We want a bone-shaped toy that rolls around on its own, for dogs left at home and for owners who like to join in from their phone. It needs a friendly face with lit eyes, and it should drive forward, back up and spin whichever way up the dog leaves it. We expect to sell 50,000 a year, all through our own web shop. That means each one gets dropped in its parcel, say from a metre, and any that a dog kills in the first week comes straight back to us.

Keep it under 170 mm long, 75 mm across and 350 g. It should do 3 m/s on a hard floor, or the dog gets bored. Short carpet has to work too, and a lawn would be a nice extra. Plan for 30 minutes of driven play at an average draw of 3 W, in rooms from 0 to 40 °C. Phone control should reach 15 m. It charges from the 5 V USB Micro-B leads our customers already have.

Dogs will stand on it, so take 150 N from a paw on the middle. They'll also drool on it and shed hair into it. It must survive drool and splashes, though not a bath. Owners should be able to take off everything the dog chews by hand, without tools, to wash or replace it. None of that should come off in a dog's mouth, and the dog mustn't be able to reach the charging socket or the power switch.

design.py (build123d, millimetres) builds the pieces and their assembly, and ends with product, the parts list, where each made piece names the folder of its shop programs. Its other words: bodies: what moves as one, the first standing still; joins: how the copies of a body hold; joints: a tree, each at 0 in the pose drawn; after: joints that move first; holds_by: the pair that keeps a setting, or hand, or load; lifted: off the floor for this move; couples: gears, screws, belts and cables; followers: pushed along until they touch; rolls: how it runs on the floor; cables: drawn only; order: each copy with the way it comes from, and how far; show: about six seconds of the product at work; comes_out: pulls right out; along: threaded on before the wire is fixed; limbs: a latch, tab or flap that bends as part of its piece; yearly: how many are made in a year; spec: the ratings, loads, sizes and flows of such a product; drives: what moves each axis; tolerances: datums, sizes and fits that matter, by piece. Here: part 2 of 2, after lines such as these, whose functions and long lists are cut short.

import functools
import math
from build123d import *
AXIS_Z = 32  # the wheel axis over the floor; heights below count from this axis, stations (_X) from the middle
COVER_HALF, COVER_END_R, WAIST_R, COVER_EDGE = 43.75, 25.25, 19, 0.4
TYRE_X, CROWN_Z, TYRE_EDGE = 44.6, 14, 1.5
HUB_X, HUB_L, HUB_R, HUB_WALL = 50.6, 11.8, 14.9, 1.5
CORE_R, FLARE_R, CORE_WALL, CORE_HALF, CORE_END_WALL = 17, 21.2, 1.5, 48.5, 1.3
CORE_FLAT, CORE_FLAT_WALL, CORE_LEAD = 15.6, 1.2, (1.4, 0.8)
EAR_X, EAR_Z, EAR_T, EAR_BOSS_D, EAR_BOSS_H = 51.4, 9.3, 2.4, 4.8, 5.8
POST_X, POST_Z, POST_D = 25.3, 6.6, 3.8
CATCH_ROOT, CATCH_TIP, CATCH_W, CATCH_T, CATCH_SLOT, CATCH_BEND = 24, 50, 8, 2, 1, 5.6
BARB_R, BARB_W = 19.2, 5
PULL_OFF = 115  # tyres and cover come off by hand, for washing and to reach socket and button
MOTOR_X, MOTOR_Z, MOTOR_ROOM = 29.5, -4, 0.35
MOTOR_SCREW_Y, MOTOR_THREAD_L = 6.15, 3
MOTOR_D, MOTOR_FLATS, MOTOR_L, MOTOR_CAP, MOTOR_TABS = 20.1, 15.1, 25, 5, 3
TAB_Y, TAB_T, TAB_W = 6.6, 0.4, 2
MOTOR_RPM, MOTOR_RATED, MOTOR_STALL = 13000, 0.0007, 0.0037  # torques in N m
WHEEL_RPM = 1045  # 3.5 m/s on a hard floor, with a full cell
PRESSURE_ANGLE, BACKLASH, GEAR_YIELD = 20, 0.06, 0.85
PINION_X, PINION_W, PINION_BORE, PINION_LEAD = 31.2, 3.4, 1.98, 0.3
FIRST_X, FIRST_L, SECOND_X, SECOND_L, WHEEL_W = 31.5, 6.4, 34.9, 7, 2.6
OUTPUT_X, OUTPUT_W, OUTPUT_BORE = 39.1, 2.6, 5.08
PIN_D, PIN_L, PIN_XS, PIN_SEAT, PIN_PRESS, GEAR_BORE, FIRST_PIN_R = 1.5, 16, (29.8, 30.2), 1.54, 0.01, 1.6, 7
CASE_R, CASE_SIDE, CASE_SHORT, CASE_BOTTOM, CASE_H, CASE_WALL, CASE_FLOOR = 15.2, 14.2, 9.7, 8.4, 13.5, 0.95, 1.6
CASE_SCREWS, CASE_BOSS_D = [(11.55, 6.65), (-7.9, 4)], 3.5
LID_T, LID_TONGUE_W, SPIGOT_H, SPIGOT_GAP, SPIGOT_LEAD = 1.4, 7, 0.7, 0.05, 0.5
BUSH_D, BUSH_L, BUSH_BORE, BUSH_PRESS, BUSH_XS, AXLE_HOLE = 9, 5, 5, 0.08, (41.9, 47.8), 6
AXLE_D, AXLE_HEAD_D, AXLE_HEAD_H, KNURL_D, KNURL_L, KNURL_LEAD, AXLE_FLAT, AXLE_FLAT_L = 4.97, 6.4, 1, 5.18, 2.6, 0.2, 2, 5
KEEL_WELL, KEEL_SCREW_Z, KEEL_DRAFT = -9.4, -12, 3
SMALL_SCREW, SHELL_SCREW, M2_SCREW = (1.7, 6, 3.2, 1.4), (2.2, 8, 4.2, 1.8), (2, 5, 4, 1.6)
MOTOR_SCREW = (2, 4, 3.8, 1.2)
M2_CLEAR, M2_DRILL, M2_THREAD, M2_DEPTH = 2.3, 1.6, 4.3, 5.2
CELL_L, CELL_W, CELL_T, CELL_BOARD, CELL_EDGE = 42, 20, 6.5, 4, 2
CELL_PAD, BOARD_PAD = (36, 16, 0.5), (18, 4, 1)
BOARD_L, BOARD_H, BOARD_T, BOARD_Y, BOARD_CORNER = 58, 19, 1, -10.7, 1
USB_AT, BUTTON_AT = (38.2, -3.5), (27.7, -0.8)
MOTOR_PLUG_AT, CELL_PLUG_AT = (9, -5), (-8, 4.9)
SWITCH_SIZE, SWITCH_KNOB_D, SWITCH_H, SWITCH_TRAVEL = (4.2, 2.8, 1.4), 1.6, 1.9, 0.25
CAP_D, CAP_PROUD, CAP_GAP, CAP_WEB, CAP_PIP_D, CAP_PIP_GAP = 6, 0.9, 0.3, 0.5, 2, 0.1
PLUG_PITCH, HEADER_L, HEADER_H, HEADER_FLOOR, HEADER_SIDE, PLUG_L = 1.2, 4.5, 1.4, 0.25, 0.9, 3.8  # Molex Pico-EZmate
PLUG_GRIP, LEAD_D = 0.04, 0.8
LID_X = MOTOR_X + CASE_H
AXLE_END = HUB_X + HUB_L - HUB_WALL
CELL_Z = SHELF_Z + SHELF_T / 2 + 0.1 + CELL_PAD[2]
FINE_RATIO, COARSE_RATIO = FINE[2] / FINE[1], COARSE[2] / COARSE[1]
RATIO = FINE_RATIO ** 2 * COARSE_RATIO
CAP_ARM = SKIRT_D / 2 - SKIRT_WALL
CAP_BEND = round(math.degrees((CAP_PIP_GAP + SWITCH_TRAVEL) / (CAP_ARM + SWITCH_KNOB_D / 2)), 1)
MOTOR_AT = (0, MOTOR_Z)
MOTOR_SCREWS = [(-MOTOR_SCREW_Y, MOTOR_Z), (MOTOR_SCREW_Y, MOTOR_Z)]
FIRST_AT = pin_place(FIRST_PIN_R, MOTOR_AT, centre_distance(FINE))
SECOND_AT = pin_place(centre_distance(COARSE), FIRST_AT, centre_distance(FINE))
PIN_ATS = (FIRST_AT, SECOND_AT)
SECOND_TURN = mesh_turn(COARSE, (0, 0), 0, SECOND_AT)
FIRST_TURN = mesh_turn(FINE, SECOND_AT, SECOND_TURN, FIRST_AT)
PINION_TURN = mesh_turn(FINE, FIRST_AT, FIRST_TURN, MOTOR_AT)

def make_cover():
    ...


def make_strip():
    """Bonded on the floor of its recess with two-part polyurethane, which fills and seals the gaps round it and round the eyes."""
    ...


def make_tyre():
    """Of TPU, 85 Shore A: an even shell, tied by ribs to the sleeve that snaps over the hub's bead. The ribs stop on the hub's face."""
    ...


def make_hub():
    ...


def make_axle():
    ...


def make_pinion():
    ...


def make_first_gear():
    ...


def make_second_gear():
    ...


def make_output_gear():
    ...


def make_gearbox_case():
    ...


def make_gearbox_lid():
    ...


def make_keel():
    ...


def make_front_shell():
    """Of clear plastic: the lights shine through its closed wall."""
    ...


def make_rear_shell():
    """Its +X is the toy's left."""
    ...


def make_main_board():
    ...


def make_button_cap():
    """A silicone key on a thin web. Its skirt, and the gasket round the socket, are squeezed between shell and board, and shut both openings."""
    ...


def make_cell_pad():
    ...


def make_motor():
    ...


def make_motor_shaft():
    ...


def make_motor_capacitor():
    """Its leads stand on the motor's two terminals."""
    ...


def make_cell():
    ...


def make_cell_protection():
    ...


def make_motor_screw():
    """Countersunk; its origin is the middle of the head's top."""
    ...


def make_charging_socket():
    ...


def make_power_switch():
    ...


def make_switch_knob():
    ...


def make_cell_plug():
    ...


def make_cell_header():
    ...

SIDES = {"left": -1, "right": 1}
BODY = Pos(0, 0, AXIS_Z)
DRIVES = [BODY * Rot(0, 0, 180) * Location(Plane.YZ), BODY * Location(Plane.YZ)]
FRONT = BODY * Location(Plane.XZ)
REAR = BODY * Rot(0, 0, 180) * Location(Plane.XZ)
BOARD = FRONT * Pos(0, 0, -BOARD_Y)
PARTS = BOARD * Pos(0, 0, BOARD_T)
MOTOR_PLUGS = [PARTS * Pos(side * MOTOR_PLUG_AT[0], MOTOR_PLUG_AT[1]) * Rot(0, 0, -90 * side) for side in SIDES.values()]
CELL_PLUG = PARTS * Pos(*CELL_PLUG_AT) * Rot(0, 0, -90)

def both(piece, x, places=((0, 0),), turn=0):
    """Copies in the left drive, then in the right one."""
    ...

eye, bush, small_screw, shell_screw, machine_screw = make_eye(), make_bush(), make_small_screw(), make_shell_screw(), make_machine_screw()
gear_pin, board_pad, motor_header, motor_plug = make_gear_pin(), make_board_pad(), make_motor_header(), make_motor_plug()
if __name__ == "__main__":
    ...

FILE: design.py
    assembly = Compound(children=[
        REAR * make_rear_shell(),  # Rear shell-1
        FRONT * make_front_shell(),  # Front shell-1
        *[REAR * Pos(x, y, EAR_T) * shell_screw for x in (-EAR_X, EAR_X) for y in (-EAR_Z, EAR_Z)],  # Shell screw
        BODY * make_cover(),  # Cover-1
        BODY * make_strip(),  # Strip-1
        *[BODY * Rot(0, turn, 0) * eye for turn in (180, 0)],  # Eye
        BODY * make_keel(),  # Keel-1
        *both(machine_screw, LID_X + LID_T, [(0, KEEL_SCREW_Z)]),  # Keel screw
        *both(make_motor(), MOTOR_X, [MOTOR_AT]),  # Motor
        *both(make_motor_shaft(), MOTOR_X, [MOTOR_AT]),  # Motor shaft
        *both(make_motor_capacitor(), MOTOR_X - MOTOR_L - MOTOR_TABS / 2, [(0, MOTOR_Z + TAB_W / 2)]),  # Motor capacitor
        *both(make_pinion(), PINION_X, [MOTOR_AT], PINION_TURN),  # Pinion
        *both(make_gearbox_case(), MOTOR_X),  # Gearbox case
        *both(make_motor_screw(), MOTOR_X + CASE_FLOOR, MOTOR_SCREWS),  # Motor screw
        *[drive * Pos(*at, x) * gear_pin for drive in DRIVES for at, x in zip(PIN_ATS, PIN_XS)],  # Gear pin
        *both(make_first_gear(), FIRST_X, [FIRST_AT], FIRST_TURN),  # First gear
        *both(make_second_gear(), SECOND_X, [SECOND_AT], SECOND_TURN),  # Second gear
        *both(make_output_gear(), OUTPUT_X),  # Output gear
        *both(make_gearbox_lid(), LID_X),  # Gearbox lid
        *both(small_screw, LID_X + LID_T, CASE_SCREWS),  # Gearbox screw
        *[drive * Pos(0, 0, x) * bush for drive in DRIVES for x in BUSH_XS],  # Bush
        *both(make_axle(), OUTPUT_X),  # Axle
        *both(make_hub(), HUB_X),  # Hub
        *both(machine_screw, HUB_X + HUB_L),  # Hub screw
        *both(make_tyre(), TYRE_X),  # Tyre
        BODY * Pos(0, 0, CELL_Z - CELL_PAD[2]) * make_cell_pad(),  # Cell pad-1
        BODY * Pos(0, 0, CELL_Z) * make_cell(),  # Cell-1
        BODY * Pos(0, 0, CELL_Z) * make_cell_protection(),  # Cell protection-1
        BOARD * make_main_board(),  # Main board-1
        *[BOARD * Pos(side * (MOTOR_X - (MOTOR_L - MOTOR_CAP) / 2), MOTOR_Z, -BOARD_PAD[2]) * board_pad for side in SIDES.values()],  # Board pad
        *[PARTS * Pos(side * POST_X, POST_Z) * small_screw for side in SIDES.values()],  # Board screw
        PARTS * Pos(*USB_AT) * make_charging_socket(),  # Charging socket-1
        PARTS * Pos(*BUTTON_AT) * Rot(0, 0, 90) * make_power_switch(),  # Power switch-1
        PARTS * Pos(*BUTTON_AT) * make_switch_knob(),  # Switch knob-1
        FRONT * Pos(*BUTTON_AT, CORE_FLAT - CORE_FLAT_WALL) * make_button_cap(),  # Button cap-1
        *[place * motor_header for place in MOTOR_PLUGS],  # Motor header
        *[place * motor_plug for place in MOTOR_PLUGS],  # Motor plug
        CELL_PLUG * make_cell_header(),  # Cell header-1
        CELL_PLUG * make_cell_plug(),  # Cell plug-1
    ])


def point(x, y, z):
    return [round(x, 3), round(y, 3), round(AXIS_Z + z, 3)]


def put(copies, way=None, travel=None):
    step = {"put": copies if isinstance(copies, list) else [copies]}
    return {**step, "from": way, "travel": travel} if way else step


def pair(piece, n):
    """The two copies of a piece that drive n has."""
    return [f"{piece}-{2 * n - 1}", f"{piece}-{2 * n}"]


def drive_train(name, side, n):
    """Bodies, joins, joints, couples and steps of one drive."""
    out, back = [side, 0, 0], [-side, 0, 0]
    inner_bush, outer_bush = pair("Bush", n)

    def hinge(joint, x, at):
        return {"name": f"{name} {joint}", "type": "hinge", "on": "body", "moves": f"{name} {joint}", "at": point(side * x, side * at[0], at[1]), "axis": [1, 0, 0]}

    def mesh(follower, driver, ratio, pinion, wheel):
        return {"follows": f"{name} {follower}", "drive": f"{name} {driver}", "ratio": -ratio, "between": [f"{pinion}-{n}", f"{wheel}-{n}"]}

    return {
        "bodies": {f"{name} wheel": [f"{piece}-{n}" for piece in ("Axle", "Output gear", "Hub", "Hub screw")], f"{name} tyre": [f"Tyre-{n}"],
                   f"{name} second gear": [f"Second gear-{n}"], f"{name} first gear": [f"First gear-{n}"], f"{name} rotor": [f"Motor shaft-{n}", f"Pinion-{n}"]},
        "joins": [[f"Pinion-{n}", f"Motor shaft-{n}", "press"], [f"Output gear-{n}", f"Axle-{n}", "press"],
                  *[[copy, f"Gearbox lid-{n}", "press"] for copy in pair("Bush", n) + pair("Gear pin", n)],
                  [f"Motor capacitor-{n}", f"Motor-{n}", "solder"], [f"Board pad-{n}", "Main board-1", "glue"],
                  [f"Motor header-{n}", "Main board-1", "solder"], [f"Motor plug-{n}", f"Motor header-{n}", "press"]],  # the plug's friction latch
        "joints": [hinge("wheel", sum(BUSH_XS, BUSH_L) / 2, (0, 0)), hinge("second gear", SECOND_X + SECOND_L / 2, SECOND_AT),
                   hinge("first gear", FIRST_X + FIRST_L / 2, FIRST_AT), hinge("rotor", MOTOR_X, MOTOR_AT),
                   {"name": f"{name} tyre", "type": "slide", "on": f"{name} wheel", "moves": f"{name} tyre", "at": point(side * HUB_X, 0, 0), "axis": out, "range": [0, PULL_OFF],
                    "comes_out": True, "lifted": True, "holds_by": [f"Tyre-{n}", f"Hub-{n}"]}],
        "couples": [mesh("second gear", "wheel", COARSE_RATIO, "Second gear", "Output gear"), mesh("first gear", "second gear", FINE_RATIO, "First gear", "Second gear"),
                    mesh("rotor", "first gear", FINE_RATIO, "Pinion", "First gear")],
        "drives": [{"joint": f"{name} wheel", "by": [f"Motor-{n}", f"Motor shaft-{n}"], "rated": round(MOTOR_RATED * RATIO * GEAR_YIELD, 4),
                    "peak": round(MOTOR_STALL * RATIO * GEAR_YIELD, 4), "speed": WHEEL_RPM * 6, "brake": False}],
        "order": [
            {"group": f"{name} axle", "steps": [put(f"Axle-{n}"), put(f"Output gear-{n}", out, 25)]},
            {"group": f"{name} motor", "steps": [put([f"Motor-{n}", f"Motor shaft-{n}"]), put(f"Pinion-{n}", out, 12), put(f"Motor capacitor-{n}", [0, 0, 1], 12)]},
            {"group": f"{name} case", "steps": [put(f"Gearbox case-{n}"), put(f"@{name} motor", back, 14), put(pair("Motor screw", n), out, 18)]},
            {"group": f"{name} drive", "steps": [put(f"Gearbox lid-{n}"), put(inner_bush, back, 12), put(outer_bush, out, 10), put(pair("Gear pin", n), back, 10),
                                                 put(f"@{name} axle", back, 34), put(f"Second gear-{n}", back, 16), put(f"First gear-{n}", back, 12),
                                                 put(f"@{name} case", back, 16), put(pair("Gearbox screw", n), out, 18)]}],
    }


TRAINS = [drive_train(name, side, n) for n, (name, side) in enumerate(SIDES.items(), 1)]
LEFT, RIGHT, AHEAD, BEHIND, UP = [-1, 0, 0], [1, 0, 0], [0, -1, 0], [0, 1, 0], [0, 0, 1]


def of_trains(key):
    return [item for train in TRAINS for item in train[key]]


def lead(colour, *stations):
    return {"d": LEAD_D, "finish": colour + " plastic", "through": [["body", point(*at), way] for at, way in stations]}


def motor_leads(side):
    """From each terminal rearward, round a slack loop in the well between the motors, and forward through the notch in the board to the plug."""
    tab, mouth, level = MOTOR_X - MOTOR_L - MOTOR_TABS, side * (MOTOR_PLUG_AT[0] - HEADER_L / 2), BOARD_Y - BOARD_T - HEADER_H + 0.5
    top, low, along, down = MOTOR_Z + 0.6, KEEL_WELL + LEAD_D, [side, 0, 0], [0, 0, -1]
    leads = []
    for colour, start, turn, x, pole in (("red", -TAB_Y, 2.5, tab + 0.6, -1), ("black", TAB_Y, TAB_Y + 1.5, tab - 0.7, 1)):
        z = MOTOR_PLUG_AT[1] + pole * PLUG_PITCH / 2
        leads.append(lead(colour, ((side * (tab + 0.6), start + TAB_T / 2, top), BEHIND), ((side * (tab + 0.6), turn, top), BEHIND),
                          ((side * (tab + 0.6 + x) / 2, turn + (top - low) / 2, (top + low) / 2), down), ((side * x, turn, low), AHEAD), ((side * x, -2, low), AHEAD),
                          ((side * x, level + 3, z), AHEAD), ((side * (x + 3), level, z), along), ((mouth, level, z), along)))
    return leads


def cell_leads():
    """From the end of the protection board, round a slack loop over the left post, and through the notch in the board's top edge to the plug."""
    end, mouth, level = -CELL_L / 2, CELL_PLUG_AT[0] - HEADER_L / 2, BOARD_Y - BOARD_T - HEADER_H + 0.6
    return [lead(colour, ((end, 4.5 + k, CELL_Z + 4), LEFT), ((end - 1.5, 4.5 + k, CELL_Z + 4), LEFT), ((end - 5.5 - k, 0.5, CELL_Z + 4.6), AHEAD),
                 ((end - 2.5, -5.5, CELL_Z + 4.4 + 0.9 * k), [1, -1, -0.1]), ((end + 1.5, BOARD_Y + 0.6, CELL_Z + 1.9 + 0.9 * k), [1, -1.4, -0.5]),
                 ((end + 6, level, CELL_PLUG_AT[1] + 1.1 + 0.9 * k), [1, 0, -0.25]), ((mouth, level, CELL_PLUG_AT[1] + k * PLUG_PITCH), RIGHT))
            for k, colour in ((1, "red"), (0, "black"), (-1, "white"))]


def made(name, material, finish, **more):
    return {name: {"folder": name.lower().replace(" ", "_"), "material": material, "finish": finish, **more}}


def m2_thread(start, end):
    return {"male": False, "d": M2_SCREW[0], "pitch": 0.4, "from": start, "to": end}


MOTOR = f"small brushed DC motor 130, 3.7 V, {MOTOR_RPM} rpm, with two M2 threads in its face"
CELL = "lithium polymer pouch cell 652040, 3.7 V, 0.47 Ah, 10 C, with protection board and thermistor"
SWITCH = "tactile switch KMR2, 4.2 x 2.8 x 1.9, surface mount, 1.6 N"

product = {
    "name": "Rolling dog toy robot",
    "yearly": 50000,
    "pieces": {
        **made("Cover", "PC", "#f1f1ef plastic"),
        **made("Strip", "PC", "black plastic"),
        **made("Eye", "PC", "#14e4f4 plastic"),
        **made("Tyre", "TPU", "#eeeeec plastic"),
        **made("Hub", "acetal (POM)", "light grey plastic"),
        **made("Front shell", "PC", "clear"),
        **made("Rear shell", "PC", "light grey plastic"),
        **made("Keel", "zinc", "zinc", threads=[m2_thread([side * LID_X, 0, KEEL_SCREW_Z], [side * (LID_X - M2_THREAD), 0, KEEL_SCREW_Z]) for side in SIDES.values()]),
        **made("Gearbox case", "PA6-GF30", "dark grey plastic"),
        **made("Gearbox lid", "PA6-GF30", "dark grey plastic"),
        **made("Pinion", "brass C360", "brass"),
        **made("First gear", "acetal (POM)", "white plastic"),
        **made("Second gear", "PA6", "#e6dcc0 plastic"),
        **made("Output gear", "sintered steel", "steel"),
        **made("Axle", "stainless steel 420", "stainless steel", threads=[m2_thread([0, 0, AXLE_END - OUTPUT_X], [0, 0, AXLE_END - OUTPUT_X - M2_THREAD])]),
        **made("Main board", "FR4", "green"),
        **made("Button cap", "silicone", "dark grey plastic"),
        **made("Cell pad", "foam", "black"),
        **made("Board pad", "foam", "black"),
        "Motor": {"bought": MOTOR, "material": "steel", "finish": "zinc steel", "grams": 16.6,
                  "threads": [m2_thread([x, 0, 0], [x, 0, -MOTOR_THREAD_L]) for x in (-MOTOR_SCREW_Y, MOTOR_SCREW_Y)]},
        "Motor shaft": {"bought": MOTOR, "material": "steel", "finish": "steel", "grams": 0.27},
        "Motor capacitor": {"bought": "ceramic disc capacitor 100 nF 50 V, motor suppression", "material": "ceramic, tinned copper leads", "finish": "#d08a30 plastic", "grams": 0.1},
        "Cell": {"bought": CELL, "material": "cell in aluminium foil", "finish": "aluminium", "grams": 10.7},
        "Cell protection": {"bought": CELL, "material": "polyimide tape over a board", "finish": "yellow", "grams": 0.8},
        "Bush": {"bought": "sintered bronze bush 5 x 9 x 5", "material": "sintered bronze SINT-A50, oil-soaked", "finish": "bronze, brass-coloured", "grams": 1.45},
        "Gear pin": {"bought": "ISO2338 1.5x16"},
        "Motor screw": {"bought": "countersunk screw ISO 7046 M2x4, nylon patch", "material": "steel", "finish": "zinc steel",
                        "threads": [{**m2_thread([0, 0, -MOTOR_SCREW[3]], [0, 0, -MOTOR_SCREW[1]]), "male": True}]},
        "Gearbox screw": {"bought": "TAPPING 1.7x6"},
        "Board screw": {"bought": "TAPPING 1.7x6"},
        "Shell screw": {"bought": "TAPPING 2.2x8", "material": "stainless steel", "finish": "stainless steel"},
        "Keel screw": {"bought": "ISO7045 M2x5 nylon patch"},
        "Hub screw": {"bought": "ISO7045 M2x5 nylon patch", "material": "stainless steel", "finish": "stainless steel"},
        "Charging socket": {"bought": "USB Micro-B socket, upright, Molex 105133, 5 V 1.8 A", "material": "stainless steel", "finish": "stainless steel", "grams": 0.3},
        "Power switch": {"bought": SWITCH, "material": "pa6", "finish": "stainless steel", "grams": 0.04},
        "Switch knob": {"bought": SWITCH, "material": "pom", "finish": "black plastic", "grams": 0.01},
        "Motor header": {"bought": "Molex Pico-EZmate header 78171, 2 poles, 3 A", "material": "pa6", "finish": "black plastic", "grams": 0.04},
        "Motor plug": {"bought": "Molex Pico-EZmate plug 78172, 2 poles, 3 A", "material": "pa6", "finish": "white plastic", "grams": 0.03},
        "Cell header": {"bought": "Molex Pico-EZmate header 78171, 3 poles, 3 A", "material": "pa6", "finish": "black plastic", "grams": 0.05},
        "Cell plug": {"bought": "Molex Pico-EZmate plug 78172, 3 poles, 3 A", "material": "pa6", "finish": "white plastic", "grams": 0.04},
    },
    "bodies": {"body": ["Rear shell-1"], **TRAINS[0]["bodies"], **TRAINS[1]["bodies"], "switch": ["Switch knob-1"],
               "sleeve": ["Cover-1", "Strip-1", "Eye-1", "Eye-2"]},
    "joins": [*of_trains("joins"), ["Strip-1", "Cover-1", "glue"], ["Eye-1", "Strip-1", "glue"], ["Eye-2", "Strip-1", "glue"],
              ["Front shell-1", "Rear shell-1", "glue"],  # a bead of sealant in the lap and round the noses
              ["Cell pad-1", "Rear shell-1", "glue"], ["Cell-1", "Cell pad-1", "glue"], ["Cell protection-1", "Cell-1", "solder"],
              ["Charging socket-1", "Main board-1", "solder"], ["Power switch-1", "Main board-1", "solder"], ["Cell header-1", "Main board-1", "solder"], ["Cell plug-1", "Cell header-1", "press"]],  # the plug's friction latch
    "joints": [*of_trains("joints"),
               {"name": "switch", "type": "slide", "on": "body", "moves": "switch", "at": point(BUTTON_AT[0], BOARD_Y - BOARD_T - SWITCH_H, BUTTON_AT[1]), "axis": BEHIND, "range": [0, SWITCH_TRAVEL]},
               {"name": "sleeve", "type": "slide", "on": "body", "moves": "sleeve", "at": point(0, 0, 0), "axis": LEFT, "range": [0, PULL_OFF], "comes_out": True, "lifted": True,
                "after": {"left tyre": PULL_OFF, "catch": CATCH_BEND}, "holds_by": ["Rear shell-1", "Cover-1"]}],
    "limbs": [{"name": "catch", "of": "Rear shell-1", "box": [[CATCH_ROOT + 1, -(CATCH_W + CATCH_SLOT) / 2, CORE_R - CATCH_T - 0.5], [CATCH_TIP + 0.5, (CATCH_W + CATCH_SLOT) / 2, BARB_R + 0.5]],
               "at": point(-CATCH_ROOT, CORE_R - CATCH_T / 2, 0), "axis": UP, "range": [0, CATCH_BEND]},
              {"name": "button", "of": "Button cap-1", "box": [[-CAP_D / 2 - 0.1, -CAP_D / 2 - 0.1, -1], [CAP_D / 2 + 0.1, CAP_D / 2 + 0.1, CORE_FLAT_WALL + CAP_PROUD + 0.5]],
               "at": point(BUTTON_AT[0] - CAP_ARM, CORE_FLAT_WALL + CAP_WEB / 2 - CORE_FLAT, BUTTON_AT[1]), "axis": UP, "range": [0, CAP_BEND]}],
    "followers": [{"joint": "switch", "between": ["Switch knob-1", "Button cap-1"], "toward": -1}],
    "couples": of_trains("couples"),
    "drives": of_trains("drives"),
    "rolls": {"along": AHEAD, "wheels": [["left wheel", "Tyre-1"], ["right wheel", "Tyre-2"]]},
    # Supply rails
    #   VBUS  5 V, 0.5 A: charging socket J1, to the charger U5
    #   VBAT  3.7 V, 0.8 A running and 2.5 A with both motors stalled: the cell, by its three leads (plus, minus, thermistor) to BT1, then the 3 A fuse F1
    #   +3V3  3.3 V, 20 mA: regulator U6, for the radio controller U1 and the inertial sensor U2
    # Left motor: resettable fuse F2, bridge U3, shunt R19, plug J3, red and black lead. Right motor: F3, U4, R20, J4 and the same leads.
    # Each bridge bears 1.8 A, and brakes by shorting its motor; U1 brakes a wheel before it reverses it. A stalled motor draws 1.1 to 1.5 A through it.
    # U1 reads both shunts and the cell's thermistor, and puts the bridges to sleep after one second over 0.9 A, or above 50 C. Should it fail to, F2 and F3 (hold 0.75 A) trip: at 1.5 A cold, at 1 A once the stall has warmed the board.
    # The thermistor shares the cell's minus lead, so U1 reads it once a second in a pause of 2 ms, with both bridges coasting and the eyes dark.
    # From the shunts and the pitch that U2 measures, U1 keeps the two wheels' common torque under what the keel can react (8.5 N mm); more is given only for spins and tumbles.
    # The power button SW1 is read by U1, which puts both bridges to sleep; only the cell's plug parts the circuit. No lead crosses a joint.
    "cables": [*motor_leads(-1), *motor_leads(1), *cell_leads()],
    "order": [
        *of_trains("order"),
        {"group": "chassis", "steps": [put("Keel-1"), put("@left drive", UP, 35), put("Keel screw-1", LEFT, 22), put("@right drive", UP, 35), put("Keel screw-2", RIGHT, 22)]},
        {"group": "board", "steps": [put("Main board-1"), put(["Charging socket-1", "Motor header-1", "Motor header-2", "Cell header-1"], AHEAD, 8),
                                     put(["Power switch-1", "Switch knob-1"], AHEAD, 8), put(["Board pad-1", "Board pad-2"], BEHIND, 8)]},
        {"group": "cell", "steps": [put(["Cell-1", "Cell protection-1"]), put("Cell pad-1", [0, 0, -1], 8)]},
        {"group": "face", "steps": [put("Strip-1"), put(["Eye-1", "Eye-2"], BEHIND, 8)]},
        {"group": "sleeve", "steps": [put("Cover-1"), put("@face", AHEAD, 12)]},
        put("Rear shell-1"), put("@chassis", AHEAD, 40), put("@cell", AHEAD, 32), put("@board", AHEAD, 15), put(["Board screw-1", "Board screw-2"], AHEAD, 12),
        put(["Motor plug-1", "Motor plug-2", "Cell plug-1"], AHEAD, 10), put("Button cap-1", AHEAD, 10), put("Front shell-1", AHEAD, 25),
        put([f"Shell screw-{k}" for k in range(1, 5)], BEHIND, 22),
        put("Hub-1", LEFT, 18), put("Hub screw-1", LEFT, 8), put("Hub-2", RIGHT, 18), put("Hub screw-2", RIGHT, 8),
        put("@sleeve", LEFT, PULL_OFF), put("Tyre-1", LEFT, 25), put("Tyre-2", RIGHT, 25),
    ],
    "show": [{"light": True, "seconds": 0.5}, {"move": {"roll": 250}, "seconds": 2}, {"move": {"roll": -100}, "seconds": 2}, {"move": {"roll": 0}, "seconds": 1.5}],
    "tolerances": {
        "Gearbox lid": {"features": [{"at": [0, 0, x + BUSH_L / 2 - LID_X], "size": [-0.045, 0.045]} for x in BUSH_XS]},
        "Axle": {"features": [{"at": [AXLE_D / 2, 0, BUSH_XS[1] - OUTPUT_X], "size": "h7", "ra": 0.4}]},
    },
    "spec": {"size": [151.5, 64, 64], "grams": 300, "volts": 3.7, "watts": 3, "run_hours": 0.5, "celsius": [0, 40],
             "loads": [{"on": "Cover-1", "newtons": 150, "way": [0, 0, -1], "at": point(0, 0, WAIST_R)}]},  # a dog's paw
}
